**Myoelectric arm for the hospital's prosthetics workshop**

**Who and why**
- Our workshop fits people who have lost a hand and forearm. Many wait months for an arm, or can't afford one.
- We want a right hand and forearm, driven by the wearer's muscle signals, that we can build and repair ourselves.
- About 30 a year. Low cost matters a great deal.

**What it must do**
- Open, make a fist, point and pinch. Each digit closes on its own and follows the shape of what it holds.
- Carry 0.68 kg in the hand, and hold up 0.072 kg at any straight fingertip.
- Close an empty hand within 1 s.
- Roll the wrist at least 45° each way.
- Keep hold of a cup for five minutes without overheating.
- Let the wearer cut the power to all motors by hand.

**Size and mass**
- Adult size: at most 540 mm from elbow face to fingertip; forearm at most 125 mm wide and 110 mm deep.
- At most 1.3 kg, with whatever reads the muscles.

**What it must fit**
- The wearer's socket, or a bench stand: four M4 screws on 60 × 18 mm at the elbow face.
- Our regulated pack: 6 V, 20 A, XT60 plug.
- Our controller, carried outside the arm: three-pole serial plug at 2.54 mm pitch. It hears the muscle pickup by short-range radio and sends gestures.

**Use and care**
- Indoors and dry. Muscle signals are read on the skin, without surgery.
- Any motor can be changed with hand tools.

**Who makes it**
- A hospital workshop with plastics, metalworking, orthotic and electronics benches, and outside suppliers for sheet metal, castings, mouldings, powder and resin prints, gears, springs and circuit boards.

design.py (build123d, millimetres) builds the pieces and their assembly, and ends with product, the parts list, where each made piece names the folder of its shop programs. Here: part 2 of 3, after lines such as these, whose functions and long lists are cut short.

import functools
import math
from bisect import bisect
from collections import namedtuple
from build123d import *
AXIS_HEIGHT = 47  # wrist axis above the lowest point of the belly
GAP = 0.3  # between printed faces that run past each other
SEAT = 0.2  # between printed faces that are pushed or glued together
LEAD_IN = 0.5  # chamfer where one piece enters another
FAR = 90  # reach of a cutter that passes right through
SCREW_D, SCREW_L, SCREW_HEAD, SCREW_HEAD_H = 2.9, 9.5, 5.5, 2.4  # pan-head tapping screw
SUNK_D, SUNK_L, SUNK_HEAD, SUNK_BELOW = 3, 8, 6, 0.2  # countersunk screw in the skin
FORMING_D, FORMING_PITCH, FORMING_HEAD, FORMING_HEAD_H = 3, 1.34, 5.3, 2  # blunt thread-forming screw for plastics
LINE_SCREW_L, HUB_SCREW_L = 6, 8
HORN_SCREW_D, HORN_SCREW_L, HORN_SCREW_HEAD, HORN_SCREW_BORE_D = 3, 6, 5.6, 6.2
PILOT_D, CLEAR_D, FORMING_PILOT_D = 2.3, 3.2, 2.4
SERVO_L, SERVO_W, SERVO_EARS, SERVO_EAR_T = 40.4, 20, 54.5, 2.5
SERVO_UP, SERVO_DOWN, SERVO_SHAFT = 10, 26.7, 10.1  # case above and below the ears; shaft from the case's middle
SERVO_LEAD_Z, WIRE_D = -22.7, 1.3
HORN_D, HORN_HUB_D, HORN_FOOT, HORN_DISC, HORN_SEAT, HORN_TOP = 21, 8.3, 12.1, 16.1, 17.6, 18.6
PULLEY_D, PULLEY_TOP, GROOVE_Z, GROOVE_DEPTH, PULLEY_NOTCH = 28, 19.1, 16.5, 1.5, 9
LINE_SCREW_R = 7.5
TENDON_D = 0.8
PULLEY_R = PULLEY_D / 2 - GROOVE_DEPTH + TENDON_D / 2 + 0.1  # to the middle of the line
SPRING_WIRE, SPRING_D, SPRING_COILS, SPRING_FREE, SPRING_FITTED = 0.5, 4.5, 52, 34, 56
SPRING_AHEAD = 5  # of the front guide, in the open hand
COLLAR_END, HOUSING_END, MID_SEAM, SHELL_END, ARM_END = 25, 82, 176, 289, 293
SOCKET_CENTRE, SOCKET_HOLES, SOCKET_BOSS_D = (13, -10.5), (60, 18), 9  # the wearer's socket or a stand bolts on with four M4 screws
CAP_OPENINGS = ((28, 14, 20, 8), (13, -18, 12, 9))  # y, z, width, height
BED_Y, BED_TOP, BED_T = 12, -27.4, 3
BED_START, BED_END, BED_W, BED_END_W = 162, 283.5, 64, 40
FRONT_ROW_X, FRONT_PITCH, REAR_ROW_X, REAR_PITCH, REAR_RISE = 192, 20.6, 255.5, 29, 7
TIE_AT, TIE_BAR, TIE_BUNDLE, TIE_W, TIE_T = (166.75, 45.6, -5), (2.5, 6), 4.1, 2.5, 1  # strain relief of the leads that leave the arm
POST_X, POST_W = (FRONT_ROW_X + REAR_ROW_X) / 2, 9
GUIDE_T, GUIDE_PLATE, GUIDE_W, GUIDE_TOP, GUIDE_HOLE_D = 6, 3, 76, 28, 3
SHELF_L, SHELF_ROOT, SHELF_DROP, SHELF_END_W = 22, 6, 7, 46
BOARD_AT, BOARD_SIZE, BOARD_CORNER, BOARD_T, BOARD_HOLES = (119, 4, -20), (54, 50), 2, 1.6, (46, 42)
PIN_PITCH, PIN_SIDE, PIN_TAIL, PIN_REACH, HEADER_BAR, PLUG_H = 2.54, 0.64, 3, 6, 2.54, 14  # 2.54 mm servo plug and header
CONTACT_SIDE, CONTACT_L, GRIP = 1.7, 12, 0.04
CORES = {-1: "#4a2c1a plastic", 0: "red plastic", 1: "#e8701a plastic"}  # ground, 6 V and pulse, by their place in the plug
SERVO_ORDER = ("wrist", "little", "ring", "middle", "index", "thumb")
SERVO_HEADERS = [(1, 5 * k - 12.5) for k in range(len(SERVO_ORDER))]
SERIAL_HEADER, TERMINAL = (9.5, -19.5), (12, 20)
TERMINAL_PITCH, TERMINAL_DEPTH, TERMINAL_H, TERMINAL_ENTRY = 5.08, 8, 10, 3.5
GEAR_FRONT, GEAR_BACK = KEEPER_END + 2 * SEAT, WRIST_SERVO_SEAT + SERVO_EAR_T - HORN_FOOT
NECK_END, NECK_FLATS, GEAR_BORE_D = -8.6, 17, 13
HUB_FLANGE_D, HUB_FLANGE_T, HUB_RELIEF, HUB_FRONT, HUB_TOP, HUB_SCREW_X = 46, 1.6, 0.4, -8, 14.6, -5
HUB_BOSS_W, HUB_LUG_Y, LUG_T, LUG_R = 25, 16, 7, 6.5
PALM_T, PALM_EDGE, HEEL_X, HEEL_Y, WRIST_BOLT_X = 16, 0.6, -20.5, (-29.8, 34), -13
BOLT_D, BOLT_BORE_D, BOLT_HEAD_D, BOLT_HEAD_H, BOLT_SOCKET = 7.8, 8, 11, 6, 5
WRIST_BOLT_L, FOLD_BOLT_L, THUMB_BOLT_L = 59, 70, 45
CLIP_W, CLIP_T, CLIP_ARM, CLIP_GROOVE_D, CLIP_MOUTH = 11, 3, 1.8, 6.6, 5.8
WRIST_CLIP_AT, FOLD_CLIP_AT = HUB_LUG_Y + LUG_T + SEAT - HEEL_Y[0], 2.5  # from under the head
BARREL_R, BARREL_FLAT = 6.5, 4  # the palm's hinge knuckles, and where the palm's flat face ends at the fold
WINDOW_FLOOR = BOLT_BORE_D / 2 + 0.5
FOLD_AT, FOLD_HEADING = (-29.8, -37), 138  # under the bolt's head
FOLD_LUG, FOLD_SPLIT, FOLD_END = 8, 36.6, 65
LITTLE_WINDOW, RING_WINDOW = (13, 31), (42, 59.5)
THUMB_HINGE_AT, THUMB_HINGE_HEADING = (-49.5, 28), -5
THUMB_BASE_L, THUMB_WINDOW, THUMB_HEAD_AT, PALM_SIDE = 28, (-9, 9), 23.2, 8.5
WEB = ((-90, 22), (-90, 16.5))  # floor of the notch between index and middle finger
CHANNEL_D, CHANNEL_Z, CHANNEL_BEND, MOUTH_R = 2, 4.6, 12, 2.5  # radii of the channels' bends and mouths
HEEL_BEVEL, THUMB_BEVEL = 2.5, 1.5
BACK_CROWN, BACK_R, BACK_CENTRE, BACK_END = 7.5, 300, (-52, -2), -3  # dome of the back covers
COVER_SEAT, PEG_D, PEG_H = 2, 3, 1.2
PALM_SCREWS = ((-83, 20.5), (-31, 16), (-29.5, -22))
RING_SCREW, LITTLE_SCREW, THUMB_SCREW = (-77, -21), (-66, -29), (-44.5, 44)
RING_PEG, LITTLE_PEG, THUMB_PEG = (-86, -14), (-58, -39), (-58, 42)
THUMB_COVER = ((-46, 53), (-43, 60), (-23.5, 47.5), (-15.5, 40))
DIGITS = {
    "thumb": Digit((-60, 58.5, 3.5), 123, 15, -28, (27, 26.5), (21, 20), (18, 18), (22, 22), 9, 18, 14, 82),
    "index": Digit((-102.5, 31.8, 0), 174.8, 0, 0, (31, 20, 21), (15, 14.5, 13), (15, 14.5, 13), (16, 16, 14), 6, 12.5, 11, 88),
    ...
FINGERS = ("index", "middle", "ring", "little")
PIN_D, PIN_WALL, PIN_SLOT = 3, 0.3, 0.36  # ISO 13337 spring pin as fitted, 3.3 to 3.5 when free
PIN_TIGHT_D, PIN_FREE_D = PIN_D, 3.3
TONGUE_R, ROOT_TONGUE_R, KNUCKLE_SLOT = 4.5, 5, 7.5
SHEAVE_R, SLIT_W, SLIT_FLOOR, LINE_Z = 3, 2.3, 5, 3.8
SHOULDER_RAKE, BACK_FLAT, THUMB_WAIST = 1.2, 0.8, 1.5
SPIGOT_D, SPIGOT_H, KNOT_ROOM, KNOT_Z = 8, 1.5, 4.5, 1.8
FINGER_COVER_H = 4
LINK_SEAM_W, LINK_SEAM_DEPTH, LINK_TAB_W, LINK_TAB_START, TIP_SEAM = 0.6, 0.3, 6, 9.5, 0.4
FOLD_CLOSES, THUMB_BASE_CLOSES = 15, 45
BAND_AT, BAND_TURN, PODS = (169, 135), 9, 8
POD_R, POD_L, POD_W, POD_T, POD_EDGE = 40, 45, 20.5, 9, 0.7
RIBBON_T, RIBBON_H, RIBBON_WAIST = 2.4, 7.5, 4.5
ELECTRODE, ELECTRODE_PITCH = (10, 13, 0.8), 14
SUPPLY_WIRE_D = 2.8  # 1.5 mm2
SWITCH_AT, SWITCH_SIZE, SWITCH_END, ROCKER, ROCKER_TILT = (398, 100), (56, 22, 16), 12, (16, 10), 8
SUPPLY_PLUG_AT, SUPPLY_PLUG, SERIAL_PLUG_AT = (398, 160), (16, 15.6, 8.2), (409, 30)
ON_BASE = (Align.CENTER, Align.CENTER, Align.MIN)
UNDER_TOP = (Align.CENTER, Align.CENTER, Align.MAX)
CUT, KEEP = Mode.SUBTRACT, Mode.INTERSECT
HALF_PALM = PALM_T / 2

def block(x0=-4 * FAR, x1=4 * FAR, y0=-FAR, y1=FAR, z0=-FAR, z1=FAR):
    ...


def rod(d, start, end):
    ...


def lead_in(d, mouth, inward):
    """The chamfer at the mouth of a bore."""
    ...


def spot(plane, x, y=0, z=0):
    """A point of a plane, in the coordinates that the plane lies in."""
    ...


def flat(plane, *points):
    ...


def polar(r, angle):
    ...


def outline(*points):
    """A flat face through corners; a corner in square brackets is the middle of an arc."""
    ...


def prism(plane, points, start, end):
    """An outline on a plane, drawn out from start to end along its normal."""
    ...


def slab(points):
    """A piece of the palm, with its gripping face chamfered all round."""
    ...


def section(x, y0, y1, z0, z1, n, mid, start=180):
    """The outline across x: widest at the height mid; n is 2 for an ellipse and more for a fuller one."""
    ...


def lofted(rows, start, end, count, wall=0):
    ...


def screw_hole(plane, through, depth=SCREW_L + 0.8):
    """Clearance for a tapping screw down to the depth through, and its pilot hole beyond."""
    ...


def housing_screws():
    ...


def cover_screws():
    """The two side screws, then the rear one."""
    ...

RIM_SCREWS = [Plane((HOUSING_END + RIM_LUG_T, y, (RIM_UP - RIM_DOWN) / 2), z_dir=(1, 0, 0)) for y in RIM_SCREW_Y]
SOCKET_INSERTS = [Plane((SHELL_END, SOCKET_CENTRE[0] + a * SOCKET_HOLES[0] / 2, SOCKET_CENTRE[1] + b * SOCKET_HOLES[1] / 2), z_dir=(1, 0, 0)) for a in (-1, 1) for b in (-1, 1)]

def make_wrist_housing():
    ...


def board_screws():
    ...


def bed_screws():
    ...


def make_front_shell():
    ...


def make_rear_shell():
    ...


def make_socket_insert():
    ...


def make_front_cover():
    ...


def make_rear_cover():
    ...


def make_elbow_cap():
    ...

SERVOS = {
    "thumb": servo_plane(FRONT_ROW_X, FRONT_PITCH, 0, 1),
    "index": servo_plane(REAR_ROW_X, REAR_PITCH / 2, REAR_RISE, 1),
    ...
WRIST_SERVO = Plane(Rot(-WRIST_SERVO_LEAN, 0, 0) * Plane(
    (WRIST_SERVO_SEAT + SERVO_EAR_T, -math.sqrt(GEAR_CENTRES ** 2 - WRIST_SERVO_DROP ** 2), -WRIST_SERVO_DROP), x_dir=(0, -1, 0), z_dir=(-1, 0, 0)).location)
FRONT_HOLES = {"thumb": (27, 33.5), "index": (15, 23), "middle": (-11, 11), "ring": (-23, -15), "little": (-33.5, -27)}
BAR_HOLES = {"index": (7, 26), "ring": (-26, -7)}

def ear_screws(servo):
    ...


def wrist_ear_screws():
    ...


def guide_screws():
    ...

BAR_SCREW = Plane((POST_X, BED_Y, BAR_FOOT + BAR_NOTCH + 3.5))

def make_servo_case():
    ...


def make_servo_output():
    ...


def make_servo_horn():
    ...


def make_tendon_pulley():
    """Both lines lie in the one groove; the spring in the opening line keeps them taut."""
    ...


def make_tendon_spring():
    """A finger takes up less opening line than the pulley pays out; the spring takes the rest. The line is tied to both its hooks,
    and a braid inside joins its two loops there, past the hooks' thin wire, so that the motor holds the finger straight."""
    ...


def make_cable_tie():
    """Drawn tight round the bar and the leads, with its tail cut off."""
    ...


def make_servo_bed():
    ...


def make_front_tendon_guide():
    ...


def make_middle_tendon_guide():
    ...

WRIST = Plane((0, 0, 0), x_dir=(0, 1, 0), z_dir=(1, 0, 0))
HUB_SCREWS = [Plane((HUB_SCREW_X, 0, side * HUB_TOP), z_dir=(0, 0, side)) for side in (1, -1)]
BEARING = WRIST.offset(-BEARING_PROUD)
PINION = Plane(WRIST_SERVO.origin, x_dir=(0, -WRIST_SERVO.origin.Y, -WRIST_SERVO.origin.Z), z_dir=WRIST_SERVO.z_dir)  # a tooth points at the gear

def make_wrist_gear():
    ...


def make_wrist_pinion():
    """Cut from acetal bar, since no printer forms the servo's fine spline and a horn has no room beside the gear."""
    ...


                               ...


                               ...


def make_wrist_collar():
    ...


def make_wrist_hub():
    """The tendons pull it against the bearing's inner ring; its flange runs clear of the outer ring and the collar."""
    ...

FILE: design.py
# ---------------------------------------------------------------- digits

def digit_plane(name):
    """x along the straight digit from its first pin, z out of its palm side."""
    d = DIGITS[name]
    return Plane(Pos(*d.at) * Rot(0, 0, d.heading) * Rot(0, -d.rise, 0) * Rot(d.roll, 0, 0))


def stations(name):
    """x of each pin, then of the tip."""
    links = DIGITS[name].links
    return [sum(links[:k]) for k in range(len(links) + 1)]


def shoulder(name, k):
    """From pin k to the shoulder that the fork's cheeks stop against."""
    return DIGITS[name].heights[k] / 2 + SEAT


def cap_start(name):
    return stations(name)[-1] - DIGITS[name].tip_l


def digit_skin(name, wall=0):
    d, xs = DIGITS[name], stations(name)
    row = lambda x, w, h, n: (x, -w / 2, w / 2, -h / 2, h / 2, n, 0)
    rows = [row(-12, d.widths[0], d.heights[0], 2.6), *(row(x, w, h, 2.6 - 0.1 * k) for k, (x, w, h) in enumerate(zip(xs, d.widths, d.heights)))]
    if name == "thumb":
        rows.insert(2, row(xs[1] / 2, d.widths[1] - THUMB_WAIST, d.heights[0] - THUMB_WAIST, 2.4))
    rows += [row(cap_start(name) + extra, d.tip_d, d.tip_d, 2) for extra in (0, 4)]
    return lofted(rows, -12, cap_start(name) + 3, 12, wall)


def side_view(points, half=FAR / 3):
    """An outline in x and z, drawn out to each side."""
    return prism(Plane.XZ, points, -half, half)


def round_end(x, r, way, reach=FAR / 3):
    """All that lies beyond an end about the pin at x: round on the palm side, and square on the back, where it stops the joint."""
    arc = [x + way * r * math.sqrt(0.5), r * math.sqrt(0.5)]
    return side_view([(x + way * r, -reach), (x + way * r, 0), arc, (x, r), (x, reach), (x + way * FAR, reach), (x + way * FAR, -reach)])


def pin_hole(x, d):
    return rod(d, (x, -FAR / 3, 0), (x, FAR / 3, 0))


def line_mouth(x, way, z=LINE_Z):
    """The rounded roof over which a closing line leaves its channel at x, toward way, when the joint is bent."""
    roof = lambda angle: (x + way * (polar(MOUTH_R, angle)[1] - polar(MOUTH_R, 45)[1]), z + CHANNEL_D / 2 + 0.05 + MOUTH_R - polar(MOUTH_R, angle)[0])
    return side_view([(x + way * GAP, z), (roof(0)[0], z), roof(0), list(roof(22.5)), roof(45), (x + way * GAP, roof(45)[1] + GAP)], SLIT_W / 2 - 0.05)


def fork_cuts(name, k, way, floor):
    x, half, skin = stations(name)[k], DIGITS[name].tongue / 2 + GAP, DIGITS[name].widths[k] / 2
    mouths = [lead_in(PIN_TIGHT_D, (x, side * skin, 0), (0, -side, 0)) for side in (-1, 1)]
    slot = block(*sorted((x - way * floor, x + way * FAR)), -half, half)
    return [round_end(x, DIGITS[name].heights[k] / 2 + 0.05, way), slot, line_mouth(x - way * floor, way), pin_hole(x, PIN_TIGHT_D), *mouths]


def tongue_cuts(name, k):
    x, half, back, top = stations(name)[k], DIGITS[name].tongue / 2, shoulder(name, k), DIGITS[name].heights[k] / 2
    raked = lambda z: (x + back + SHOULDER_RAKE * z / top, z)
    flanks = side_view([(x - FAR, -2 * top), (x + back, -2 * top), raked(0.5), raked(2 * top), (x - FAR, 2 * top)]) - block(y0=-half, y1=half, z1=TONGUE_R)
    slit = side_view([(x - FAR, -SLIT_FLOOR), (x, -SLIT_FLOOR), (x, -SHEAVE_R), [x - SHEAVE_R, 0], (x, SHEAVE_R), raked(SHEAVE_R), raked(2 * top), (x - FAR, 2 * top)], SLIT_W / 2)
    face, z = raked(LINE_Z + CHANNEL_D / 2)[0], LINE_Z
    if k == len(DIGITS[name].links) - 1:  # an end link's channel sinks toward the knot
        (x0, _, z0), (x1, _, z1) = knot_lines(name)[1]
        z = z0 + (z1 - z0) * (face + LEAD_IN - x0) / (x1 - x0)
    return [flanks, round_end(x, TONGUE_R, -1), slit, line_mouth(face, -1, z), pin_hole(x, PIN_FREE_D)]


def line_channels(start, end):
    return [rod(CHANNEL_D, (start, 0, side * LINE_Z), (end, 0, side * LINE_Z)) for side in (-1, 1)]


def back_flat(name):
    return BACK_FLAT - DIGITS[name].heights[0] / 2


def link_seam(name):
    """Round the middle of a first link, and on a finger round the tab on its palm side."""
    x, w, half = (KNUCKLE_SLOT + stations(name)[1] - TONGUE_R) / 2, LINK_SEAM_W / 2, LINK_TAB_W / 2
    groove = block(x - w, x + w)
    if name in FINGERS:
        groove = groove + block(LINK_TAB_START - w, x, -half - w, half + w, 0) - block(LINK_TAB_START + w, x - w, w - half, half - w, 0)
    return groove - digit_skin(name, LINK_SEAM_DEPTH)


def first_link(name):
    with BuildPart() as link:
        add(digit_skin(name))
        for cut in (*fork_cuts(name, 0, -1, KNUCKLE_SLOT), *fork_cuts(name, 1, 1, TONGUE_R + GAP), *line_channels(0, stations(name)[1]), link_seam(name)):
            add(cut, mode=CUT)
        if name in FINGERS:
            add(block(z1=back_flat(name)), mode=CUT)
    return link.part


def middle_link(name):
    xs = stations(name)
    with BuildPart() as link:
        add(digit_skin(name))
        for cut in (*tongue_cuts(name, 1), *fork_cuts(name, 2, 1, TONGUE_R + GAP), *line_channels(xs[1] - 1, xs[2])):
            add(cut, mode=CUT)
    return link.part


def end_link(name):
    last, end = len(DIGITS[name].links) - 1, cap_start(name)
    x = stations(name)[last]
    with BuildPart() as link:
        add(digit_skin(name) & block(x1=end))
        add(Solid.make_cone(SPIGOT_D / 2, SPIGOT_D / 2 - 0.1, SPIGOT_H, WRIST.offset(end)))
        for cut in tongue_cuts(name, last):
            add(cut, mode=CUT)
        add([rod(CHANNEL_D, start, stop) for start, stop in knot_lines(name)], mode=CUT)
    return link.part


def knot_lines(name):
    """The two channels of an end link, which draw together toward the knot."""
    x, end = stations(name)[-2], cap_start(name) + SPIGOT_H + 0.5
    return [((x - 1, 0, -LINE_Z - 0.1), (end, 0, -KNOT_Z)), ((x + shoulder(name, -1) - 2, 0, LINE_Z - 0.2), (end, 0, KNOT_Z))]


def tip_cap(name):
    d = DIGITS[name]
    r, start, end, bore = d.tip_d / 2, cap_start(name), stations(name)[-1], (SPIGOT_D + SEAT) / 2
    dome = min(1.35 * r, d.tip_l - 2)
    with BuildPart() as cap:
        with BuildSketch():
            with Locations((end - dome, 0)):
                Ellipse(dome, r)
            Polygon((end - dome, 0), (end, 0), (end, r), (end - dome, r), align=None, mode=KEEP)
            Polygon((start, 0), (end - dome, 0), (end - dome, r), (start + TIP_SEAM, r), (start, r - TIP_SEAM), align=None)
            Polygon((start, 0), (start + KNOT_ROOM + bore, 0), (start + KNOT_ROOM, bore), (start + 0.3, bore), (start, bore + 0.3), align=None, mode=CUT)
        revolve(axis=Axis.X)
        add(side_view([(start + 3, -r - 1), (start + 3, 0.5 - r), (end, 2.2 - r), (end, -r - 1)]), mode=CUT)  # the nail
    return cap.part


def finger_cover(name):
    d, level = DIGITS[name], back_flat(name)
    start, end, half = -d.heights[0] / 2, d.links[0] - TONGUE_R - 2 * GAP, d.widths[0] / 2 + 0.2
    row = lambda x, w, h: (x, -w, w, level + 1 - h, level + 1 + h, 2.6, level - 0.6)
    rows = [row(start - 1, half, FINGER_COVER_H + 0.5), row(start + 8, half, FINGER_COVER_H + 1), row(end - 11, half - 0.3, FINGER_COVER_H + 0.6), row(end - 4, 0.75 * half, FINGER_COVER_H - 0.4), row(end, 0.42 * half, 2.4)]
    with BuildPart() as cover:
        add(lofted(rows, start, end, 12))
        add(block(z0=level), mode=CUT)
    return cover.part


def root_tongue(name):
    """The tongue that a digit's first link swings on, with a groove round its sheave for the tendons."""
    r, back = ROOT_TONGUE_R, shoulder(name, 0)
    with BuildPart() as tongue:
        add(side_view([(-back - 2, -r), (0, -r), [r, 0], (0, r), (-back - 2, r)], DIGITS[name].tongue / 2))
        chamfer(tongue.edges().filter_by(GeomType.CIRCLE), LEAD_IN)
        add(block(-back, FAR, -SLIT_W / 2, SLIT_W / 2) - pin_hole(0, 2 * SHEAVE_R), mode=CUT)
        add(pin_hole(0, PIN_FREE_D), mode=CUT)
    return digit_plane(name) * tongue.part


def root_mouth(name):
    return digit_plane(name) * line_mouth(-shoulder(name, 0), 1, LINE_Z if name == "thumb" else CHANNEL_Z)


def root_face(name, extra=0.2):
    """The two corners of the face that a finger stands on; the thumb's side first."""
    half, back = DIGITS[name].widths[0] / 2 + extra, shoulder(name, 0)
    return flat(digit_plane(name), (-back, -half), (-back, half))


def make_thumb_first_link(): return first_link("thumb")
def make_thumb_end_link(): return end_link("thumb")
def make_thumb_tip(): return tip_cap("thumb")
def make_index_finger_first_link(): return first_link("index")
def make_index_finger_middle_link(): return middle_link("index")
def make_index_finger_end_link(): return end_link("index")
def make_index_finger_tip(): return tip_cap("index")
def make_index_finger_cover(): return finger_cover("index")
def make_middle_finger_first_link(): return first_link("middle")
def make_middle_finger_middle_link(): return middle_link("middle")
def make_middle_finger_end_link(): return end_link("middle")
def make_middle_finger_tip(): return tip_cap("middle")
def make_middle_finger_cover(): return finger_cover("middle")
def make_ring_finger_first_link(): return first_link("ring")
def make_ring_finger_middle_link(): return middle_link("ring")
def make_ring_finger_end_link(): return end_link("ring")
def make_ring_finger_tip(): return tip_cap("ring")
def make_ring_finger_cover(): return finger_cover("ring")
def make_little_finger_first_link(): return first_link("little")
def make_little_finger_middle_link(): return middle_link("little")
def make_little_finger_end_link(): return end_link("little")
def make_little_finger_tip(): return tip_cap("little")
def make_little_finger_cover(): return finger_cover("little")


# ---------------------------------------------------------------- palm, blocks and back covers

def hinge_plane(at, heading):
    """x along a palm hinge, y away from the palm."""
    return Plane((*at, 0), x_dir=(*polar(1, heading), 0), z_dir=(0, 0, 1))


FOLD, THUMB_HINGE = hinge_plane(FOLD_AT, FOLD_HEADING), hinge_plane(THUMB_HINGE_AT, THUMB_HINGE_HEADING)
BARREL_SEAT = BARREL_R + GAP
RING_CROSSING, LITTLE_CROSSING = sum(RING_WINDOW) / 2, sum(LITTLE_WINDOW) / 2
HEEL_CHANNELS = dict(zip(DIGITS, (7.5, 2.5, -2.5, -7.5, -12.5)))


def along(hinge, points, start, end):
    """An outline across a hinge (away from the palm, up), drawn out along it."""
    return prism(Plane(hinge.origin, x_dir=hinge.y_dir, z_dir=hinge.x_dir), points, start, end)


def bolt_bore(hinge, start, end, d=BOLT_BORE_D):
    return rod(d, spot(hinge, start), spot(hinge, end))


def route_curve(name):
    """The way of a digit's channels from the heel of the palm outward: straight runs and wide bends, straight on across a hinge."""
    root = lambda x: flat(digit_plane(name), (-shoulder(name, 0) + x, 0))
    corners = [(HEEL_X + 1, HEEL_CHANNELS[name])] + {
        "thumb": [(-46, 13), *flat(THUMB_HINGE, (0, 3))],
        "index": [(-35, 3.3), *root(-10), *root(0.5)],
        "middle": [(-34, -1.5), (-79.5, 17.5), *root(-4), *root(0.5)],
        "ring": [(-33, -6.5), (-54.5, 3), *root(-6), *root(0.5)],
        "little": [(-33, -13.5), *root(-12), *root(0.5)],
    }[name]
    with BuildLine() as way:
        FilletPolyline(*corners, radius=CHANNEL_BEND)
    return way.wire()


def channels(name):
    """Three channels, one above the other: opening line, a spare one for sensor wires, closing line."""
    way = route_curve(name)
    tube = Solid.sweep(Face(Wire.make_circle(CHANNEL_D / 2, Plane(way @ 0, x_dir=(0, 0, 1), z_dir=way % 0))), way)
    return [Pos(0, 0, z) * tube for z in (-CHANNEL_Z, 0, CHANNEL_Z)]


def palm_outline(seat):
    """From the thumb side round to the fold bolt's head; seat is how far the fold's edge lies from its axis."""
    middle = root_face("middle", 0.7)
    return [*flat(THUMB_HINGE, (-THUMB_BASE_L / 2, PALM_SIDE)), *root_face("index"), *WEB, *middle,
            *flat(FOLD, (FOLD_END, 11), (FOLD_END, -seat), (FOLD_LUG, -seat), (FOLD_LUG, 14), (0, 6), (0, -8))]


def cover_screw(at):
    return Plane((*at, -HALF_PALM - COVER_SEAT), z_dir=(0, 0, -1))


def make_palm():
    half_notch, seat = THUMB_BASE_L / 2 + GAP, BARREL_SEAT
    lug = [(HEEL_X - 1, -HALF_PALM), (WRIST_BOLT_X, -HALF_PALM), (WRIST_BOLT_X + LUG_R, -3), (WRIST_BOLT_X + LUG_R, 3), (WRIST_BOLT_X + LUG_R - 3, HALF_PALM), (HEEL_X - 1, HALF_PALM)]
    bevel = [(HEEL_X + 1, HALF_PALM - HEEL_BEVEL - 1), (HEEL_X + 1, HALF_PALM + 1), (HEEL_X - HEEL_BEVEL - 1, HALF_PALM + 1)]  # at the heel's thumb corner
    with BuildPart() as palm:
        add(slab([(HEEL_X, HEEL_Y[0]), (HEEL_X, HEEL_Y[1]), *palm_outline(BARREL_FLAT)]))
        add(prism(Plane.XZ, lug, SEAT - HUB_LUG_Y, -HUB_LUG_Y + LUG_T - GAP))
        add(prism(Plane.XZ, lug, HUB_LUG_Y + LUG_T + SEAT, -HEEL_Y[0]))
        add(along(FOLD, [(0, -FAR), (0, seat), list(polar(seat, 135)), (-seat, 0), (-seat, -FAR)], FOLD_LUG, FOLD_END), mode=CUT)
        add(THUMB_HINGE * block(-half_notch, half_notch, -seat, FAR), mode=CUT)
        add(bolt_bore(FOLD, -1, FOLD_BOLT_L + 0.5), mode=CUT)
        add(FOLD * block(FOLD_CLIP_AT - SEAT, FOLD_CLIP_AT + CLIP_T + SEAT, -CLIP_W / 2 - 1, CLIP_W / 2 + 1, z1=CLIP_W / 2), mode=CUT)
        add(bolt_bore(THUMB_HINGE, THUMB_HEAD_AT - THUMB_BOLT_L - 0.5, THUMB_HEAD_AT), mode=CUT)
        add(bolt_bore(THUMB_HINGE, THUMB_HEAD_AT, THUMB_HEAD_AT + BOLT_HEAD_H + 1, BOLT_HEAD_D + 2 * SEAT), mode=CUT)
        add(rod(BOLT_BORE_D, (WRIST_BOLT_X, -FAR, 0), (WRIST_BOLT_X, FAR, 0)), mode=CUT)
        add([lead_in(BOLT_BORE_D, (WRIST_BOLT_X, HEEL_Y[0], 0), (0, 1, 0)), lead_in(BOLT_BORE_D, FOLD.origin, FOLD.x_dir)], mode=CUT)
        add(lead_in(BOLT_BORE_D, spot(THUMB_HINGE, THUMB_HEAD_AT), -THUMB_HINGE.x_dir), mode=CUT)
        add(prism(Plane.XZ, bevel, -FAR, -HUB_LUG_Y - LUG_T), mode=CUT)
        add([root_tongue("index"), root_tongue("middle")])
        for name, y in HEEL_CHANNELS.items():
            add(channels(name), mode=CUT)
            add([lead_in(CHANNEL_D, (HEEL_X, y, z), (-1, 0, 0)) for z in (-CHANNEL_Z, CHANNEL_Z)], mode=CUT)
        add([root_mouth("index"), root_mouth("middle")], mode=CUT)
        add([hole for at in PALM_SCREWS for hole in screw_hole(cover_screw(at), 0)], mode=CUT)
    return palm.part


def barrel(wall, closes, square_heel):
    """What is cut off a block to leave a hinge knuckle. Its raked face stops against the palm, which stands wall from the axis,
    once it has closed; a square heel on its back stops it at flat."""
    r, out, rake = BARREL_R, BARREL_FLAT, closes + 1
    cos, sin = polar(1, rake)
    top, foot = (HALF_PALM * sin - wall) / cos, 180 - rake - math.degrees(math.acos(min(wall / r, 1)))
    back = [(-r, 0), (-r, -FAR)] if square_heel else [polar(r, 250), (out, -HALF_PALM), (out, -FAR)]
    return [(top, FAR), (top, HALF_PALM), polar(r, foot), list(polar(r, 155 if square_heel else 180)), *back, (-FAR, -FAR), (-FAR, FAR)]


def window(hinge, span):
    return hinge * block(*span, -FAR, WINDOW_FLOOR)


def knuckle_edge(start, end):
    """The edge of a fold block toward the palm, with a lead-in at each end."""
    return [(start, 2 * LEAD_IN - BARREL_R), (start - 2 * LEAD_IN, -BARREL_R), (end + 2 * LEAD_IN, -BARREL_R), (end, 2 * LEAD_IN - BARREL_R)]


def ring_outline(step):
    """step adds the low web beside the middle finger."""
    inner = [(-91.5, -3), (-84.5, -3)] if step else [(-83, -12), (-83, -3)]
    near, far = root_face("ring")
    return [*flat(FOLD, *knuckle_edge(FOLD_END - GAP, FOLD_SPLIT + GAP / 2), (FOLD_SPLIT + GAP / 2, 23)), (-79, -28.5), far, near,
            *([(-90, -12.5)] if step else []), *inner, *flat(FOLD, (FOLD_END - GAP, 8))]


def little_outline():
    near, far = root_face("little")
    return [*flat(FOLD, *knuckle_edge(FOLD_SPLIT - GAP / 2, FOLD_LUG + GAP), (FOLD_LUG + GAP, 14)), far, near, *flat(FOLD, (FOLD_SPLIT - GAP / 2, 28))]


def peg(at, z=-HALF_PALM, play=0):
    return rod(PEG_D + play, (*at, z + 1), (*at, z - PEG_H - play))


def fold_block(name, bodies, span, screw, peg_at, facet=None):
    with BuildPart() as part:
        add(bodies)
        add(along(FOLD, barrel(BARREL_FLAT, FOLD_CLOSES, True), 0, FOLD_BOLT_L), mode=CUT)
        add([window(FOLD, span), bolt_bore(FOLD, 0, FOLD_BOLT_L, BOLT_BORE_D + SEAT)], mode=CUT)
        if facet:
            add(facet, mode=CUT)
        add([root_tongue(name), peg(peg_at)])
        add(channels(name), mode=CUT)
        add(root_mouth(name), mode=CUT)
        add(screw_hole(cover_screw(screw), 0), mode=CUT)
    return part.part


def make_ring_block():
    bodies = [slab(ring_outline(False)), prism(Plane.XY, ring_outline(True), -HALF_PALM, -2)]
    top, low = [(FOLD_SPLIT, 4), (FOLD_SPLIT + 7.5, 29), (FOLD_SPLIT - 1, 29)], [(FOLD_SPLIT - 0.5, 4), (FOLD_SPLIT, 29), (FOLD_SPLIT - 1, 29)]
    facet = Solid.make_loft([Wire.make_polygon([spot(FOLD, *p, z) for p in corners]) for corners, z in ((top, HALF_PALM + 0.5), (low, -1))], ruled=True)
    return fold_block("ring", bodies, RING_WINDOW, RING_SCREW, RING_PEG, facet)


def make_little_block():
    return fold_block("little", [slab(little_outline())], LITTLE_WINDOW, LITTLE_SCREW, LITTLE_PEG)


def thumb_lines():
    """The straight channels through the thumb base: opening line, closing line."""
    return [(spot(THUMB_HINGE, 0, 3, side * CHANNEL_Z), spot(digit_plane("thumb"), 1 - shoulder("thumb", 0), 0, side * LINE_Z)) for side in (-1, 1)]


THUMB_BACK = SEAT - HALF_PALM


def make_thumb_base():
    thumb, half, back = digit_plane("thumb"), THUMB_BASE_L / 2, shoulder("thumb", 0)
    w, h = DIGITS["thumb"].widths[0] / 2, DIGITS["thumb"].heights[0] / 2
    root = Solid.make_loft([section(-back - 13, 2 - w, w - 4, 2 - h, h - 3.5, 2.6, 0), section(-back + 1, -w, w, -h, h, 2.6, 0)], ruled=True)
    low = [(-half, -BARREL_R), (half, -BARREL_R), (half, 11), (half - 1, 21), (0, 30), (-half, 20)]
    with BuildPart() as base:
        add(THUMB_HINGE * prism(Plane.XY, low, THUMB_BACK, HALF_PALM))
        chamfer(base.edges().group_by(Axis.Z)[-1], THUMB_BEVEL)
        add(THUMB_HINGE * prism(Plane((half, 9, HALF_PALM), x_dir=(-5, 10, 0), z_dir=(10, 5, 9)), [(-FAR, -FAR), (FAR, -FAR), (FAR, FAR), (-FAR, FAR)], 0, FAR), mode=CUT)
        add(thumb * root)
        add([thumb * block(x0=-back), block(z1=THUMB_BACK)], mode=CUT)
        add(along(THUMB_HINGE, barrel(BARREL_SEAT, THUMB_BASE_CLOSES, False), -FAR, FAR), mode=CUT)
        add([window(THUMB_HINGE, THUMB_WINDOW), bolt_bore(THUMB_HINGE, -FAR, FAR, BOLT_BORE_D + SEAT)], mode=CUT)
        add([root_tongue("thumb"), peg(THUMB_PEG, THUMB_BACK)])
        add([rod(CHANNEL_D, *line) for line in thumb_lines()], mode=CUT)
        add(root_mouth("thumb"), mode=CUT)
        add(screw_hole(cover_screw(THUMB_SCREW), 0), mode=CUT)
    return base.part


def back_cover(corners, screws, pegs=(), top=-HALF_PALM, crown=BACK_CROWN, centre=BACK_CENTRE, radius=BACK_R):
    """A flat-backed cover that is cut from a dome."""
    dome = Solid.make_sphere(radius, Plane((*centre, radius - HALF_PALM - crown), x_dir=(0, 0, 1), z_dir=(1, 0, 0)))
    with BuildPart() as cover:
        with BuildSketch(Plane.XY.offset(top)) as plan:
            add(outline(*corners))
            fillet(plan.vertices(), 0.8)
        extrude(amount=2 * crown, dir=(0, 0, -1))
        add(dome, mode=KEEP)
        for plane in map(cover_screw, screws):
            add([rod(CLEAR_D, spot(plane, 0), spot(plane, 0, 0, -FAR)), rod(SCREW_HEAD + 0.7, spot(plane, 0), spot(plane, 0, 0, FAR))], mode=CUT)
        for at in pegs:
            add(peg(at, top, SEAT), mode=CUT)
    return cover.part


def make_palm_cover():
    clear, front = HUB_BOSS_W / 2 + 0.5, NECK_END - 2 * SEAT
    heel = [(BACK_END, -26), (BACK_END, -clear), (front, -clear), (front, clear), (BACK_END, clear), (BACK_END, 27), (HEEL_X, HEEL_Y[1])]
    return back_cover([*heel, *palm_outline(BARREL_SEAT)], PALM_SCREWS)


def make_ring_cover():
    return back_cover(ring_outline(True), [RING_SCREW], [RING_PEG])


def make_little_cover():
    return back_cover(little_outline(), [LITTLE_SCREW], [LITTLE_PEG])


def make_thumb_cover():
    inner = flat(THUMB_HINGE, (33, PALM_SIDE + 0.6), (-THUMB_BASE_L / 2, PALM_SIDE + 0.6), (-THUMB_BASE_L / 2, 16))
    return back_cover([*THUMB_COVER, *inner], [THUMB_SCREW], [THUMB_PEG], THUMB_BACK, 5.5, (-41, 40), 95)


def hinge_bolt(length, clip_at=None):
    """A plastic 8 mm bolt; the head's seat is z = 0 and the shank points to -z."""
    r, head, groove = BOLT_D / 2, BOLT_HEAD_D / 2, CLIP_GROOVE_D / 2
    neck = [] if clip_at is None else [(r, -clip_at - CLIP_T - 0.1), (groove, -clip_at - CLIP_T - 0.1), (groove, 0.1 - clip_at), (r, 0.1 - clip_at)]
    with BuildPart() as bolt:
        with BuildSketch(Plane.XZ):
            Polygon((0, -length), (r - 0.6, -length), (r, 0.6 - length), *neck, (r, 0), (head, 0), (head, BOLT_HEAD_H - 0.5), (head - 0.5, BOLT_HEAD_H), (0, BOLT_HEAD_H), align=None)
        revolve(axis=Axis.Z)
        with BuildSketch(Plane.XY.offset(BOLT_HEAD_H)):
            RegularPolygon(BOLT_SOCKET / 2, 6, major_radius=False)
        extrude(amount=-3.5, mode=CUT)
    return bolt.part


def make_wrist_bolt(): return hinge_bolt(WRIST_BOLT_L, WRIST_CLIP_AT)
def make_fold_bolt(): return hinge_bolt(FOLD_BOLT_L, FOLD_CLIP_AT)
def make_thumb_bolt(): return hinge_bolt(THUMB_BOLT_L)


def make_bolt_clip():
    """Two jaws on springy arms, open toward +x. Its back lies on the palm cover, which keeps it on and from turning."""
    mouth, back, nose, r = CLIP_MOUTH / 2, HALF_PALM - SEAT, CLIP_W / 2 - LEAD_IN, CLIP_GROOVE_D / 2
    with BuildPart() as clip:
        with BuildSketch():
            with Locations(((nose - back) / 2, 0)):
                RectangleRounded(nose + back, CLIP_W, 1.2)
            with Locations(((CLIP_ARM - back - r) / 2, 0)):
                RectangleRounded(back - CLIP_ARM - r, CLIP_W - 2 * CLIP_ARM, 1, mode=CUT)
            Circle(r + 0.05, mode=CUT)
            throat = [(-r - 1, mouth - 0.5), (0, mouth - 0.5), (0, mouth), (2.5, mouth), (nose, mouth + 1.2)]
            Polygon(*((x, -y) for x, y in throat), *throat[::-1], align=None, mode=CUT)
        extrude(amount=-CLIP_T)
    return clip.part


# ---------------------------------------------------------------- screws and pins

def cross_recess(top, width, depth):
    with BuildPart() as recess:
        for plane in (Plane.XZ, Plane.YZ):
            with BuildSketch(plane):
                Polygon((-width / 2, top), (-0.4, top - depth), (0.4, top - depth), (width / 2, top), align=None)
            extrude(amount=width / 9, both=True)
    return recess.part


def screw(profile, top, recess):
    with BuildPart() as one:
        with BuildSketch(Plane.XZ):
            Polygon(*profile, (0, top), align=None)
        revolve(axis=Axis.Z)
        add(cross_recess(top, recess, recess / 2), mode=CUT)
    return one.part


def pan_screw(d, length, head, high, point, tip_d):
    return screw([(0, -length), (tip_d / 2, -length), (d / 2, point - length), (d / 2, 0), (head / 2, 0), (head / 2, 0.55 * high), (head / 3, high)], high, 0.55 * head)


def make_tapping_screw(): return pan_screw(SCREW_D, SCREW_L, SCREW_HEAD, SCREW_HEAD_H, 2.3, 0.6)
def make_line_screw(): return pan_screw(FORMING_D, LINE_SCREW_L, FORMING_HEAD, FORMING_HEAD_H, 0.4, 2.2)
def make_hub_screw(): return pan_screw(FORMING_D, HUB_SCREW_L, FORMING_HEAD, FORMING_HEAD_H, 0.4, 2.2)
def make_horn_screw(): return pan_screw(HORN_SCREW_D, HORN_SCREW_L, HORN_SCREW_HEAD, SCREW_HEAD_H, 0.35, 2.3)


def make_countersunk_screw():
    r = SUNK_D / 2
    return screw([(0, -SUNK_L), (0.1, -SUNK_L), (r, 3.6 - SUNK_L), (r, r - SUNK_HEAD / 2), (SUNK_HEAD / 2, 0)], 0, 3.2)


def hinge_pin(length):
    with BuildPart() as pin:
        Cylinder(PIN_D / 2, length, align=ON_BASE)
        chamfer(pin.edges().filter_by(GeomType.CIRCLE), PIN_WALL / 2)
        Cylinder(PIN_D / 2 - PIN_WALL, length, align=ON_BASE, mode=CUT)
        with Locations((PIN_D / 2, 0, 0)):
            Box(PIN_D, PIN_SLOT, length, align=ON_BASE, mode=CUT)
    return pin.part


# ---------------------------------------------------------------- board, plugs and switch

BOARD_TOP = Plane((BOARD_AT[0], BOARD_AT[1], BOARD_AT[2] + BOARD_T))
HEADERS = [Plane(BOARD_TOP.location * Pos(x, y)) for x, y in (*SERVO_HEADERS, SERIAL_HEADER)]
HEADER_HOLE_D, TERMINAL_HOLE_D = 1, 1.3


def make_servo_board():
    with BuildPart() as board:
        with BuildSketch():
            RectangleRounded(*BOARD_SIZE, BOARD_CORNER)
            with GridLocations(*BOARD_HOLES, 2, 2):
                Circle(CLEAR_D / 2, mode=CUT)
            with Locations(*SERVO_HEADERS, SERIAL_HEADER):
                with GridLocations(PIN_PITCH, 0, 3, 1):
                    Circle(HEADER_HOLE_D / 2, mode=CUT)
            with Locations(TERMINAL):
                with GridLocations(TERMINAL_PITCH, 0, 2, 1):
                    Circle(TERMINAL_HOLE_D / 2, mode=CUT)
        extrude(amount=BOARD_T)
    return board.part


def make_pin_header():
    with BuildPart() as header:
        Box(3 * PIN_PITCH, PIN_PITCH, HEADER_BAR, align=ON_BASE)
        with GridLocations(PIN_PITCH, 0, 3, 1):
            Box(PIN_SIDE - GRIP, PIN_SIDE - GRIP, HEADER_BAR, align=ON_BASE, mode=CUT)
    return header.part


def make_header_pin():
    with BuildPart() as pin:
        with Locations((0, 0, -PIN_TAIL)):
            Box(PIN_SIDE, PIN_SIDE, PIN_TAIL + HEADER_BAR + PIN_REACH, align=ON_BASE)
        chamfer(pin.edges().filter_by(Axis.Z, reverse=True), 0.15)
    return pin.part


def make_servo_plug():
    with BuildPart() as plug:
        Box(3 * PIN_PITCH + 0.2, PIN_PITCH + 0.1, PLUG_H, align=ON_BASE)
        chamfer(plug.edges().filter_by(Axis.Z).group_by(Axis.Y)[-1], 0.6)  # the key
        with GridLocations(PIN_PITCH, 0, 3, 1):
            Box(CONTACT_SIDE - GRIP, CONTACT_SIDE - GRIP, PLUG_H, align=ON_BASE, mode=CUT)
    return plug.part


def make_plug_contact():
    """A crimp socket: it grips the header's pin below and the wire above."""
    with BuildPart() as contact:
        Box(CONTACT_SIDE, CONTACT_SIDE, CONTACT_L, align=ON_BASE)
        Box(PIN_SIDE - GRIP, PIN_SIDE - GRIP, CONTACT_L, align=ON_BASE, mode=CUT)
        with Locations((0, 0, CONTACT_L)):
            Hole(WIRE_D / 2 + 0.05, CONTACT_L - PIN_REACH - 1)
    return contact.part


def make_supply_terminal():
    poles = [(0, side * TERMINAL_PITCH / 2) for side in (-1, 1)]
    with BuildPart() as terminal:
        Box(TERMINAL_DEPTH, 2 * TERMINAL_PITCH, TERMINAL_H, align=ON_BASE)
        chamfer(terminal.edges().group_by(Axis.Z)[-1].filter_by(Axis.Y), 1.5)
        with Locations(*poles):
            Cylinder(0.5, 3.5, align=UNDER_TOP)
            with Locations((0, 0, TERMINAL_H)):
                Hole(1.7, 1.5)
            with Locations((TERMINAL_DEPTH / 2, 0, TERMINAL_ENTRY)):
                Box(9, 3, 3, mode=CUT)
    return terminal.part


ROCKER_PIVOT = SWITCH_SIZE[2] - 3


def make_switch_body():
    length, width, height = SWITCH_SIZE
    with BuildPart() as body:
        with BuildSketch():
            Rectangle(length / 2, width)
            Rectangle(length, SWITCH_END)
            make_hull()
        extrude(amount=height)
        fillet(body.edges().group_by(Axis.Z)[-1], 2.5)
        with Locations((0, 0, height)):
            Box(ROCKER[0] + 0.5, ROCKER[1] + 0.4, height, mode=CUT)
        add(rod(2.1, (0, -ROCKER[1] / 2 - 1.2, ROCKER_PIVOT), (0, ROCKER[1] / 2 + 1.2, ROCKER_PIVOT)), mode=CUT)
        add([rod(6, (side * length / 2, 0, height / 2), (side * (length / 2 - 8), 0, height / 2)) for side in (-1, 1)], mode=CUT)
    return body.part

def make_switch_rocker():
    r = ROCKER[0] / 2
    with BuildPart() as rocker:
        with BuildSketch(Plane.XZ):
            with Locations(Pos(0, ROCKER_PIVOT) * Rot(0, 0, ROCKER_TILT)):
                Circle(r)
                Polygon((-r, -1.5), (r, -1.5), (r, 0.6 * r), (0, 0.45 * r), (-r, 0.6 * r), align=None, mode=KEEP)
        extrude(amount=ROCKER[1] / 2, both=True)
        add(rod(2, (0, -ROCKER[1] / 2 - 1, ROCKER_PIVOT), (0, ROCKER[1] / 2 + 1, ROCKER_PIVOT)))
    return rocker.part


def make_supply_plug():
    length, width, height = SUPPLY_PLUG  # XT60
    with BuildPart() as plug:
        Box(length, width, height, align=ON_BASE)
        chamfer(plug.edges().filter_by(Axis.X).group_by(Axis.Y)[-1], 2.5)  # the key
        add(block(0, length, 1 - width / 2, width / 2 - 2.5, 1, height - 1), mode=CUT)
        add([rod(3.5, (-length / 2 - 4, y, height / 2), (length / 2 - 1, y, height / 2)) for y in (-3.6, 3.3)])
    return plug.part


# ---------------------------------------------------------------- armband: its axis is x

def make_armband_pod():
    with BuildPart() as pod:
        with Locations((0, 0, POD_R)):
            Box(POD_L, POD_W, POD_T, align=ON_BASE)
        chamfer(pod.edges().group_by(Axis.Z)[-1], POD_EDGE)
    return pod.part


def make_armband_electrode():
    with BuildPart() as electrode:
        with BuildSketch():
            RectangleRounded(*ELECTRODE[:2], 1.5)
        extrude(amount=-ELECTRODE[2])
    return electrode.part


def make_armband_ribbon():
    """The elastic band that runs along the ends of the pods and dives in between them."""
    end, side, t, waist, half_turn = POD_L / 2, POD_W / 2, RIBBON_T, RIBBON_WAIST, 180 / PODS
    inner = [(end, side + 0.1), (waist + 2, side + 4.2), (waist, side + 6.2), (waist, POD_W + 2)]
    outer = [(waist + t, POD_W + 2), (waist + t, side + 7), (waist + t + 1, side + 6.2), (end + t - 1, side + t), (end + t, side + t - 1.2)]
    half = [*inner, *outer]
    reach = 2 * POD_R * math.tan(math.radians(half_turn))
    with BuildPart() as link:
        add(prism(Plane.XY, [*half, *((x, -y) for x, y in half[::-1])], POD_R + 0.5, POD_R + 0.5 + RIBBON_H))
        add(prism(WRIST, [(0, 0), (reach, 2 * POD_R), (-reach, 2 * POD_R)], -FAR, FAR), mode=KEEP)
        add(rod(2 * (POD_R + POD_T), (-FAR, 0, 0), (FAR, 0, 0)), mode=KEEP)
    with BuildPart() as ribbon:
        add([link.part.rotate(Axis.X, 360 * k / PODS) for k in range(PODS)])
    return ribbon.part


# ---------------------------------------------------------------- assembly

ARM = Pos(0, 0, AXIS_HEIGHT)
BAND = Pos(*BAND_AT, polar(POD_R + POD_T, BAND_TURN)[0] + polar(POD_W / 2 - POD_EDGE, BAND_TURN)[1])
POD_PLACES = [BAND * Rot(BAND_TURN + 360 * k / PODS, 0, 0) for k in range(PODS)]
SWITCH, SUPPLY_END = Pos(*SWITCH_AT) * Rot(0, 0, 90), Pos(*SUPPLY_PLUG_AT) * Rot(0, 0, 90)
SERIAL_END = Plane((*SERIAL_PLUG_AT, PIN_PITCH / 2 + 0.05), x_dir=(0, 1, 0), z_dir=(-1, 0, 0))
TERMINAL_PLANE = Plane(BOARD_TOP.location * Pos(*TERMINAL) * Rot(0, 0, 90))
WRIST_BOLT = Plane((WRIST_BOLT_X, HEEL_Y[0], 0), x_dir=(0, 0, 1), z_dir=(0, -1, 0))
FOLD_BOLT = Plane(FOLD.origin, x_dir=(0, 0, 1), z_dir=-FOLD.x_dir)
THUMB_BOLT = Plane(spot(THUMB_HINGE, THUMB_HEAD_AT), z_dir=THUMB_HINGE.x_dir)
JOINT_NAMES = {name: ("knuckle", "end joint") if name == "thumb" else ("knuckle", "middle joint", "end joint") for name in DIGITS}
BASE_JOINTS = {"thumb": ("thumb base", THUMB_BASE_CLOSES), "ring": ("ring fold", FOLD_CLOSES), "little": ("little fold", FOLD_CLOSES)}
PINS = [(name, k) for name, d in DIGITS.items() for k in range(len(d.pins))]


def line_drawn(before, after, turn):
    """What a joint gives up of its closing line, which runs straight between the mouths of two channels."""
    cos, sin = polar(1, turn)
    return math.dist(before, after) - math.dist(before, (after[0] * cos - after[1] * sin, after[0] * sin + after[1] * cos))


def stroke(name):
    """The turn of a digit's servo from open to closed. The taut line bears on the roofs of its channels."""
    d, palm_roof, link_roof = DIGITS[name], CHANNEL_Z + CHANNEL_D / 2, LINE_Z + CHANNEL_D / 2
    drawn = line_drawn((-shoulder(name, 0), link_roof if name == "thumb" else palm_roof), (KNUCKLE_SLOT, link_roof), d.closes)
    drawn += sum(line_drawn((-TONGUE_R - GAP, link_roof), (shoulder(name, k) + SHOULDER_RAKE / 2, link_roof), d.closes) for k in range(1, len(d.pins)))
    if name in BASE_JOINTS:
        drawn += line_drawn((-BARREL_SEAT, palm_roof), (WINDOW_FLOOR, palm_roof), BASE_JOINTS[name][1])
    return round(math.degrees(drawn / PULLEY_R))


def pulley_plane(name):
    """At half stroke the pulley's notch points to the elbow."""
    return Plane(SERVOS[name].origin, x_dir=(*polar(1, -stroke(name) / 2), 0), z_dir=(0, 0, 1))


def pin_plane(name, k):
    digit = digit_plane(name)
    return Plane(spot(digit, stations(name)[k], -DIGITS[name].pins[k] / 2), x_dir=digit.x_dir, z_dir=digit.y_dir)


def placed(plane, x=0, y=0, z=0):
    return ARM * plane.location * Pos(x, y, z)


def world(point):
    return [round(v, 3) for v in (point[0], point[1], point[2] + AXIS_HEIGHT)]


def way(vector):
    return [round(v, 4) for v in Vector(vector).normalized()]


def cable(d, finish, points):
    """points: (body, place) or (body, place, direction); a direction left out follows the neighbours."""
    places = [Vector(p[1]) for p in points]
    legs = [(b - a).normalized() for a, b in zip(places, places[1:])]
    ways = [p[2] if len(p) > 2 else a + b for p, a, b in zip(points, [legs[0], *legs], [*legs, legs[-1]])]
    return {"d": d, "finish": finish, "through": [[p[0], world(tuple(at)), way(w)] for p, at, w in zip(points, places, ways)]}


def link_bodies(name):
    return [f"{name} {link} link" for link in (("first", "end") if name == "thumb" else ("first", "middle", "end"))]


def into_wrist(name, side):
    """Where a line passes over the wrist servo, on its straight way from the front guide."""
    return Vector(COLLAR_END, 2.4 * lane(name), 3.9 + 1.2 * side)


def lane(name):
    return (HEEL_CHANNELS[name] - HEEL_CHANNELS["middle"]) / 5


def spring_plane(name):
    """At the rear hook of the spring in a digit's opening line; z runs along the line toward the hand."""
    eye = Vector(BED_START - GUIDE_T, BED_Y + FRONT_HOLES[name][1], SERVOS[name].origin.Z + GROOVE_Z)
    return Plane(eye, z_dir=into_wrist(name, -1) - eye).offset(SPRING_AHEAD)


def tendon(name, side):
    """side 1 is the closing line, on the palm side of the hinges; -1 the opening line, in two lengths with the spring between them and a braid through it."""
    k, pulley, body, digit = (1 - side) // 2, pulley_plane(name), f"{name} pulley", digit_plane(name)
    centre, z = SERVOS[name].origin, SERVOS[name].origin.Z + GROOVE_Z
    eyes = [(POST_X + GUIDE_T / 2, BAR_HOLES[name][k]), (POST_X - GUIDE_T / 2, BAR_HOLES[name][k])] if name in BAR_HOLES else []
    eyes += [(BED_START, FRONT_HOLES[name][k]), (BED_START - GUIDE_T, FRONT_HOLES[name][k])]
    dx, dy = eyes[0][0] - centre.X, BED_Y + eyes[0][1] - centre.Y
    leaves = math.degrees(math.atan2(dy, dx)) % 360 - (360 if side > 0 else 0) + side * math.degrees(math.acos(PULLEY_R / math.hypot(dx, dy)))
    enters = -stroke(name) / 2 - side * math.degrees(math.asin(PULLEY_NOTCH / 2 / PULLEY_R))
    on_rim = lambda a: ((centre.X + polar(PULLEY_R, a)[0], centre.Y + polar(PULLEY_R, a)[1], z), (*polar(1, a - side * 90), 0))
    turns = max(round(abs(leaves - enters) / 35), 1)
    over_horn = [(2.5, side * (LINE_SCREW_R - 1), HORN_TOP + 0.5), (8.5, side * 3.5, HORN_TOP + 1.1), (11.8, 0, HORN_TOP - 0.1)]
    points = [(body, spot(pulley, *p)) for p in over_horn]
    points += [(body, *on_rim(enters + (leaves - enters) * i / turns)) for i in range(turns)] + [("forearm", *on_rim(leaves))]
    points += [("forearm", (x, BED_Y + y, z)) for x, y in eyes]
    lengths, spring = [points], spring_plane(name)
    if side < 0:
        hooks = [("forearm", spot(spring, 0, 0, at), spring.z_dir) for at in (SPRING_WIRE, SPRING_FITTED - SPRING_WIRE)]
        points.append(hooks[0])
        points = hooks[1:]
        lengths += [hooks, points]  # the braid through the spring, then the line on to the finger
    else:
        points.append(("forearm", tuple(0.95 * Vector(points[-1][1]) + 0.05 * into_wrist(name, side))))
    across, heel, route = lane(name), HEEL_CHANNELS[name], route_curve(name)
    points += [("forearm", tuple(into_wrist(name, side))), ("hand", (GEAR_BACK - 4, 1.8 * across, 2 + 2 * side)),
               ("hand", (HUB_FRONT + 1, 2.1 * across - 0.3, side * 3.8)), ("hand", (WRIST_BOLT_X, (2.1 * across + heel) / 2 - 0.2, side * CHANNEL_Z))]
    hinge, count = THUMB_HINGE if name == "thumb" else FOLD, round(route.length / 5)
    for i in range(count + 1):
        at = route @ max(i / count, 1.5 / route.length)
        beyond = hinge.to_local_coords(at).Y if name in BASE_JOINTS else -FAR
        if not -BARREL_SEAT < beyond < WINDOW_FLOOR:
            points.append(("hand" if beyond < 0 else f"{name} block", (at.X, at.Y, side * CHANNEL_Z), route % (i / count)))
    if name == "thumb":
        start, end = (Vector(p) for p in thumb_lines()[1 - k])
        points += [("thumb base", tuple(start + (end - start) * t), end - start) for t in (0.1, 0.95)]
    xs, links = stations(name), link_bodies(name)
    for i, link in enumerate(links[:-1]):
        points += [(link, spot(digit, x, 0, side * LINE_Z), digit.x_dir) for x in (xs[i] + shoulder(name, i) + 1, xs[i + 1] - TONGUE_R - 1)]
    start, end = (Vector(spot(digit, *p)) for p in knot_lines(name)[1 - k])
    points += [(links[-1], tuple(start + (end - start) * t), end - start) for t in (0.25, 1.1)]
    return [cable(TENDON_D, "#c9d3ae plastic", length) for length in lengths]


def into_plug(header, side, k):
    """The loop in which core k of a lead comes down into its contact."""
    x, y, top = spot(header, k * PIN_PITCH, 0, HEADER_BAR + PLUG_H)
    high = top + 6.5 - side * k * WIRE_D
    return [((x + side * 13.5, y, high - 1.5), (-side, 0, 0.3)), ((x + side * 6.2, y, high), (-side, 0, 0)), ((x, y, top), (0, 0, -1)), ((x, y, top - PLUG_H + PIN_REACH + 1), (0, 0, -1))]


def servo_lead(name, k):
    """Core k of a servo's flat lead, which leaves the case lying and runs beside the bed on edge."""
    servo = WRIST_SERVO if name == "wrist" else SERVOS[name]
    rise = k * WIRE_D * (1 if name == "wrist" else -1)
    out = lambda far, across=k * WIRE_D, up=0: (spot(servo, SERVO_L / 2 - SERVO_SHAFT + far, across, SERVO_LEAD_Z + up), servo.x_dir)
    header = HEADERS[SERVO_ORDER.index(name)]
    x, y, z = out(0, 0)[0]
    if name == "wrist":
        path = [out(-1), ((x + 4.4, y - 3.4, z + 0.5 + rise), (1, 0, 0)), ((HOUSING_END, -20, rise - 4),), *into_plug(header, -1, k)]
    elif name == "middle":
        path = [out(-1), out(12), ((BED_START - SHELF_L, y - 4 + rise, -8),), *into_plug(header, 1, k)]
    else:
        side, lane, off = math.copysign(1, y - BED_Y), BED_W / 2 + (4.5 if name in BAR_HOLES else 2), abs(y - BED_Y)
        at = lambda x, off, z: (x, BED_Y + side * off, z + rise)
        path = [out(-1), out(6.5, k * WIRE_D / 2, rise)]
        if name in BAR_HOLES:
            between = SOCKET_CENTRE[1]  # the bosses of the socket's inserts
            path += [(at(x + 12, off + 6.5, between - 1), (0, side, 0.3)), (at(x + 5.5, off + 12.8, between), (-1, side * 0.1, 0)), (at(POST_X + 12, lane, z - 2), (-1, 0, 0))]
        else:
            path += [(at(x + 12, off + 6.5, z + 1), (0, side, 0.15)), (at(x + 6, lane, z + 3), (-1, 0, 0.1))]
        path += [(at(BED_START, lane, -15), (-1, 0, 0.15)), (at(BED_START - SHELF_L - 2, lane - 5 - 2 * side, 2),), *into_plug(header, 1, k)]
    return cable(WIRE_D, CORES[k], [("forearm", *p) for p in path])


def out_of_elbow(tied, y, z):
    """Through the cable tie, beside the bed, and out through the upper opening of the cap. tied is the wire's place on the tie's bar."""
    x, across, up = TIE_AT[0], TIE_AT[1] + TIE_BAR[0] + tied[0], TIE_AT[2] + tied[1]
    return [((x - 3.8, across, up), (1, 0, 0)), ((x + 5, across, up), (1, 0, 0)), ((POST_X - 12, across + 4, up), (1, 0, 0.1)), ((REAR_ROW_X, y + 16, z - 7), (1, -0.2, 0.35)),
            ((SHELL_END - 11, y + 9, z + 0.5), (1, -0.55, 0.1)), ((SHELL_END + 2, y, z), (1, -0.6, 0)), ((ARM_END + 12, y - 4, z), (1, 0, 0))]


def supply_wire(pole):
    x, y, z = spot(TERMINAL_PLANE, 0, pole * TERMINAL_PITCH / 2, TERMINAL_ENTRY)
    across, up = CAP_OPENINGS[0][:2]
    floor, apart = SWITCH_SIZE[2] / 2 - AXIS_HEIGHT, pole * SUPPLY_WIRE_D / 2
    path = [((x, y, z), (0, 1, 0)), ((x, y + 5, z), (0, 1, 0)), ((x + 11, BED_Y + 30, z + 5 + apart), (1, 0.5, 0.3)), *out_of_elbow((SUPPLY_WIRE_D / 2, apart), across + 5.5 + 0.8 * pole, up + apart),
            ((ARM_END + 48, across + 9 - apart, up - 10 + pole), (1, 0.3, -0.5)),
            ((SWITCH_AT[0] + apart, SWITCH_AT[1] - SWITCH_SIZE[0] / 2 - 4, floor), (0, 1, 0)), ((SWITCH_AT[0] + apart, SWITCH_AT[1] - SWITCH_SIZE[0] / 2 + 8, floor), (0, 1, 0))]
    tail = [((SWITCH_AT[0] + apart, SWITCH_AT[1] + SWITCH_SIZE[0] / 2 - 8, floor), (0, 1, 0)), ((SWITCH_AT[0] + apart, SWITCH_AT[1] + SWITCH_SIZE[0] / 2, floor), (0, 1, 0)),
            ((SUPPLY_PLUG_AT[0] + 3.5 * pole, SUPPLY_PLUG_AT[1] - SUPPLY_PLUG[0] / 2 - 4, SUPPLY_PLUG[2] / 2 - AXIS_HEIGHT), (0, 1, 0))]
    return [cable(SUPPLY_WIRE_D, "red plastic" if pole > 0 else "#3a2418 plastic", [("forearm", *p) for p in run]) for run in (path, tail)]


def serial_wire(k):
    across, up = CAP_OPENINGS[0][:2]
    end = Vector(spot(SERIAL_END, k * PIN_PITCH, 0, PLUG_H)) - Vector(0, 0, AXIS_HEIGHT)
    from_plug = [(at, -Vector(heading)) for at, heading in into_plug(HEADERS[-1], 1, k)[:0:-1]]
    under_shelf = [((BED_START - 16 + k * WIRE_D, BED_Y - 20, -6), (0.3, 1, -0.5)), ((BED_START - 14 + k * WIRE_D, BED_Y + 24, -7), (0, 1, 0.1))]
    path = [*from_plug, *under_shelf, *out_of_elbow((SUPPLY_WIRE_D + WIRE_D / 2, k * WIRE_D), across + 2, up + 1.5 * k + 1),
            ((ARM_END + 44, across + 1.5 * k, up - 18), (1, 0.05, -0.9)), (tuple(end), (1, 0, 0))]
    return cable(WIRE_D, ("#4a2c1a plastic", "#e8701a plastic", "#e8b81a plastic")[1 + k], [("forearm", *p) for p in path])


if __name__ == "__main__":
    on = {name: placed(digit_plane(name)) for name in DIGITS}
    servos = [*SERVOS.values(), WRIST_SERVO]
    screw_groups = {
        "board": board_screws(), "bed": bed_screws(), "guide": guide_screws(), "bar": [BAR_SCREW],
        **{name: ear_screws(servo) for name, servo in SERVOS.items()}, "wrist": wrist_ear_screws(), "housing": housing_screws()[-1:],
        "palm cover": [cover_screw(at) for at in PALM_SCREWS], "ring cover": [cover_screw(RING_SCREW)], "little cover": [cover_screw(LITTLE_SCREW)], "thumb cover": [cover_screw(THUMB_SCREW)],
        "rim": RIM_SCREWS,
    }
    pins = {length: [pin for pin in PINS if DIGITS[pin[0]].pins[pin[1]] == length] for length in (14, 16, 22)}
    case, output, horn, pulley, clip = make_servo_case(), make_servo_output(), make_servo_horn(), make_tendon_pulley(), make_bolt_clip()
    tapping, sunk, line_screw, horn_screw = make_tapping_screw(), make_countersunk_screw(), make_line_screw(), make_horn_screw()
    header, plug, pod, electrode, ribbon = make_pin_header(), make_servo_plug(), make_armband_pod(), make_armband_electrode(), make_armband_ribbon()
    header_pin, contact, spring, insert, hub_screw = make_header_pin(), make_plug_contact(), make_tendon_spring(), make_socket_insert(), make_hub_screw()
    skin_screws = [*housing_screws()[:-1], *cover_screws()]
    plugs = [*(placed(plane, z=HEADER_BAR) for plane in HEADERS), SERIAL_END.location]
    pin_shapes = {length: hinge_pin(length) for length in pins}

    assembly = Compound(children=[
        ARM * make_rear_shell(),  # Rear shell-1
        ARM * make_front_shell(),  # Front shell-1
        ARM * make_rear_cover(),  # Rear cover-1
        ARM * make_front_cover(),  # Front cover-1
        ARM * make_elbow_cap(),  # Elbow cap-1
        *[placed(plane) * insert for plane in SOCKET_INSERTS],  # Socket insert
        ARM * make_wrist_housing(),  # Wrist housing-1
        ARM * make_wrist_collar(),  # Wrist collar-1
        ARM * make_servo_bed(),  # Servo bed-1
        ARM * Pos(*TIE_AT) * make_cable_tie(),  # Cable tie-1
        ARM * make_front_tendon_guide(),  # Front tendon guide-1
        ARM * make_middle_tendon_guide(),  # Middle tendon guide-1
        *[placed(servo) * case for servo in servos],  # Servo case
        *[placed(shaft) * output for shaft in (*map(pulley_plane, SERVOS), PINION)],  # Servo output
        *[placed(pulley_plane(name)) * horn for name in SERVOS],  # Servo horn
        *[placed(pulley_plane(name)) * pulley for name in SERVOS],  # Tendon pulley
        *[placed(servo, z=HORN_SEAT) * horn_screw for servo in servos],  # Horn screw
        *[placed(pulley_plane(name), 0, side * LINE_SCREW_R, HORN_TOP) * line_screw for name in SERVOS for side in (-1, 1)],  # Line screw
        *[placed(spring_plane(name)) * spring for name in DIGITS],  # Tendon spring
        placed(PINION) * make_wrist_pinion(),  # Wrist pinion-1
        ARM * make_wrist_gear(),  # Wrist gear-1
        placed(BEARING) * make_bearing_inner_ring(),  # Bearing inner ring-1
        placed(BEARING) * make_bearing_outer_ring(),  # Bearing outer ring-1
        ARM * make_wrist_hub(),  # Wrist hub-1
        *[placed(plane) * hub_screw for plane in HUB_SCREWS],  # Hub screw
        ARM * make_palm(),  # Palm-1
        ARM * make_ring_block(),  # Ring block-1
        ARM * make_little_block(),  # Little block-1
        ARM * make_thumb_base(),  # Thumb base-1
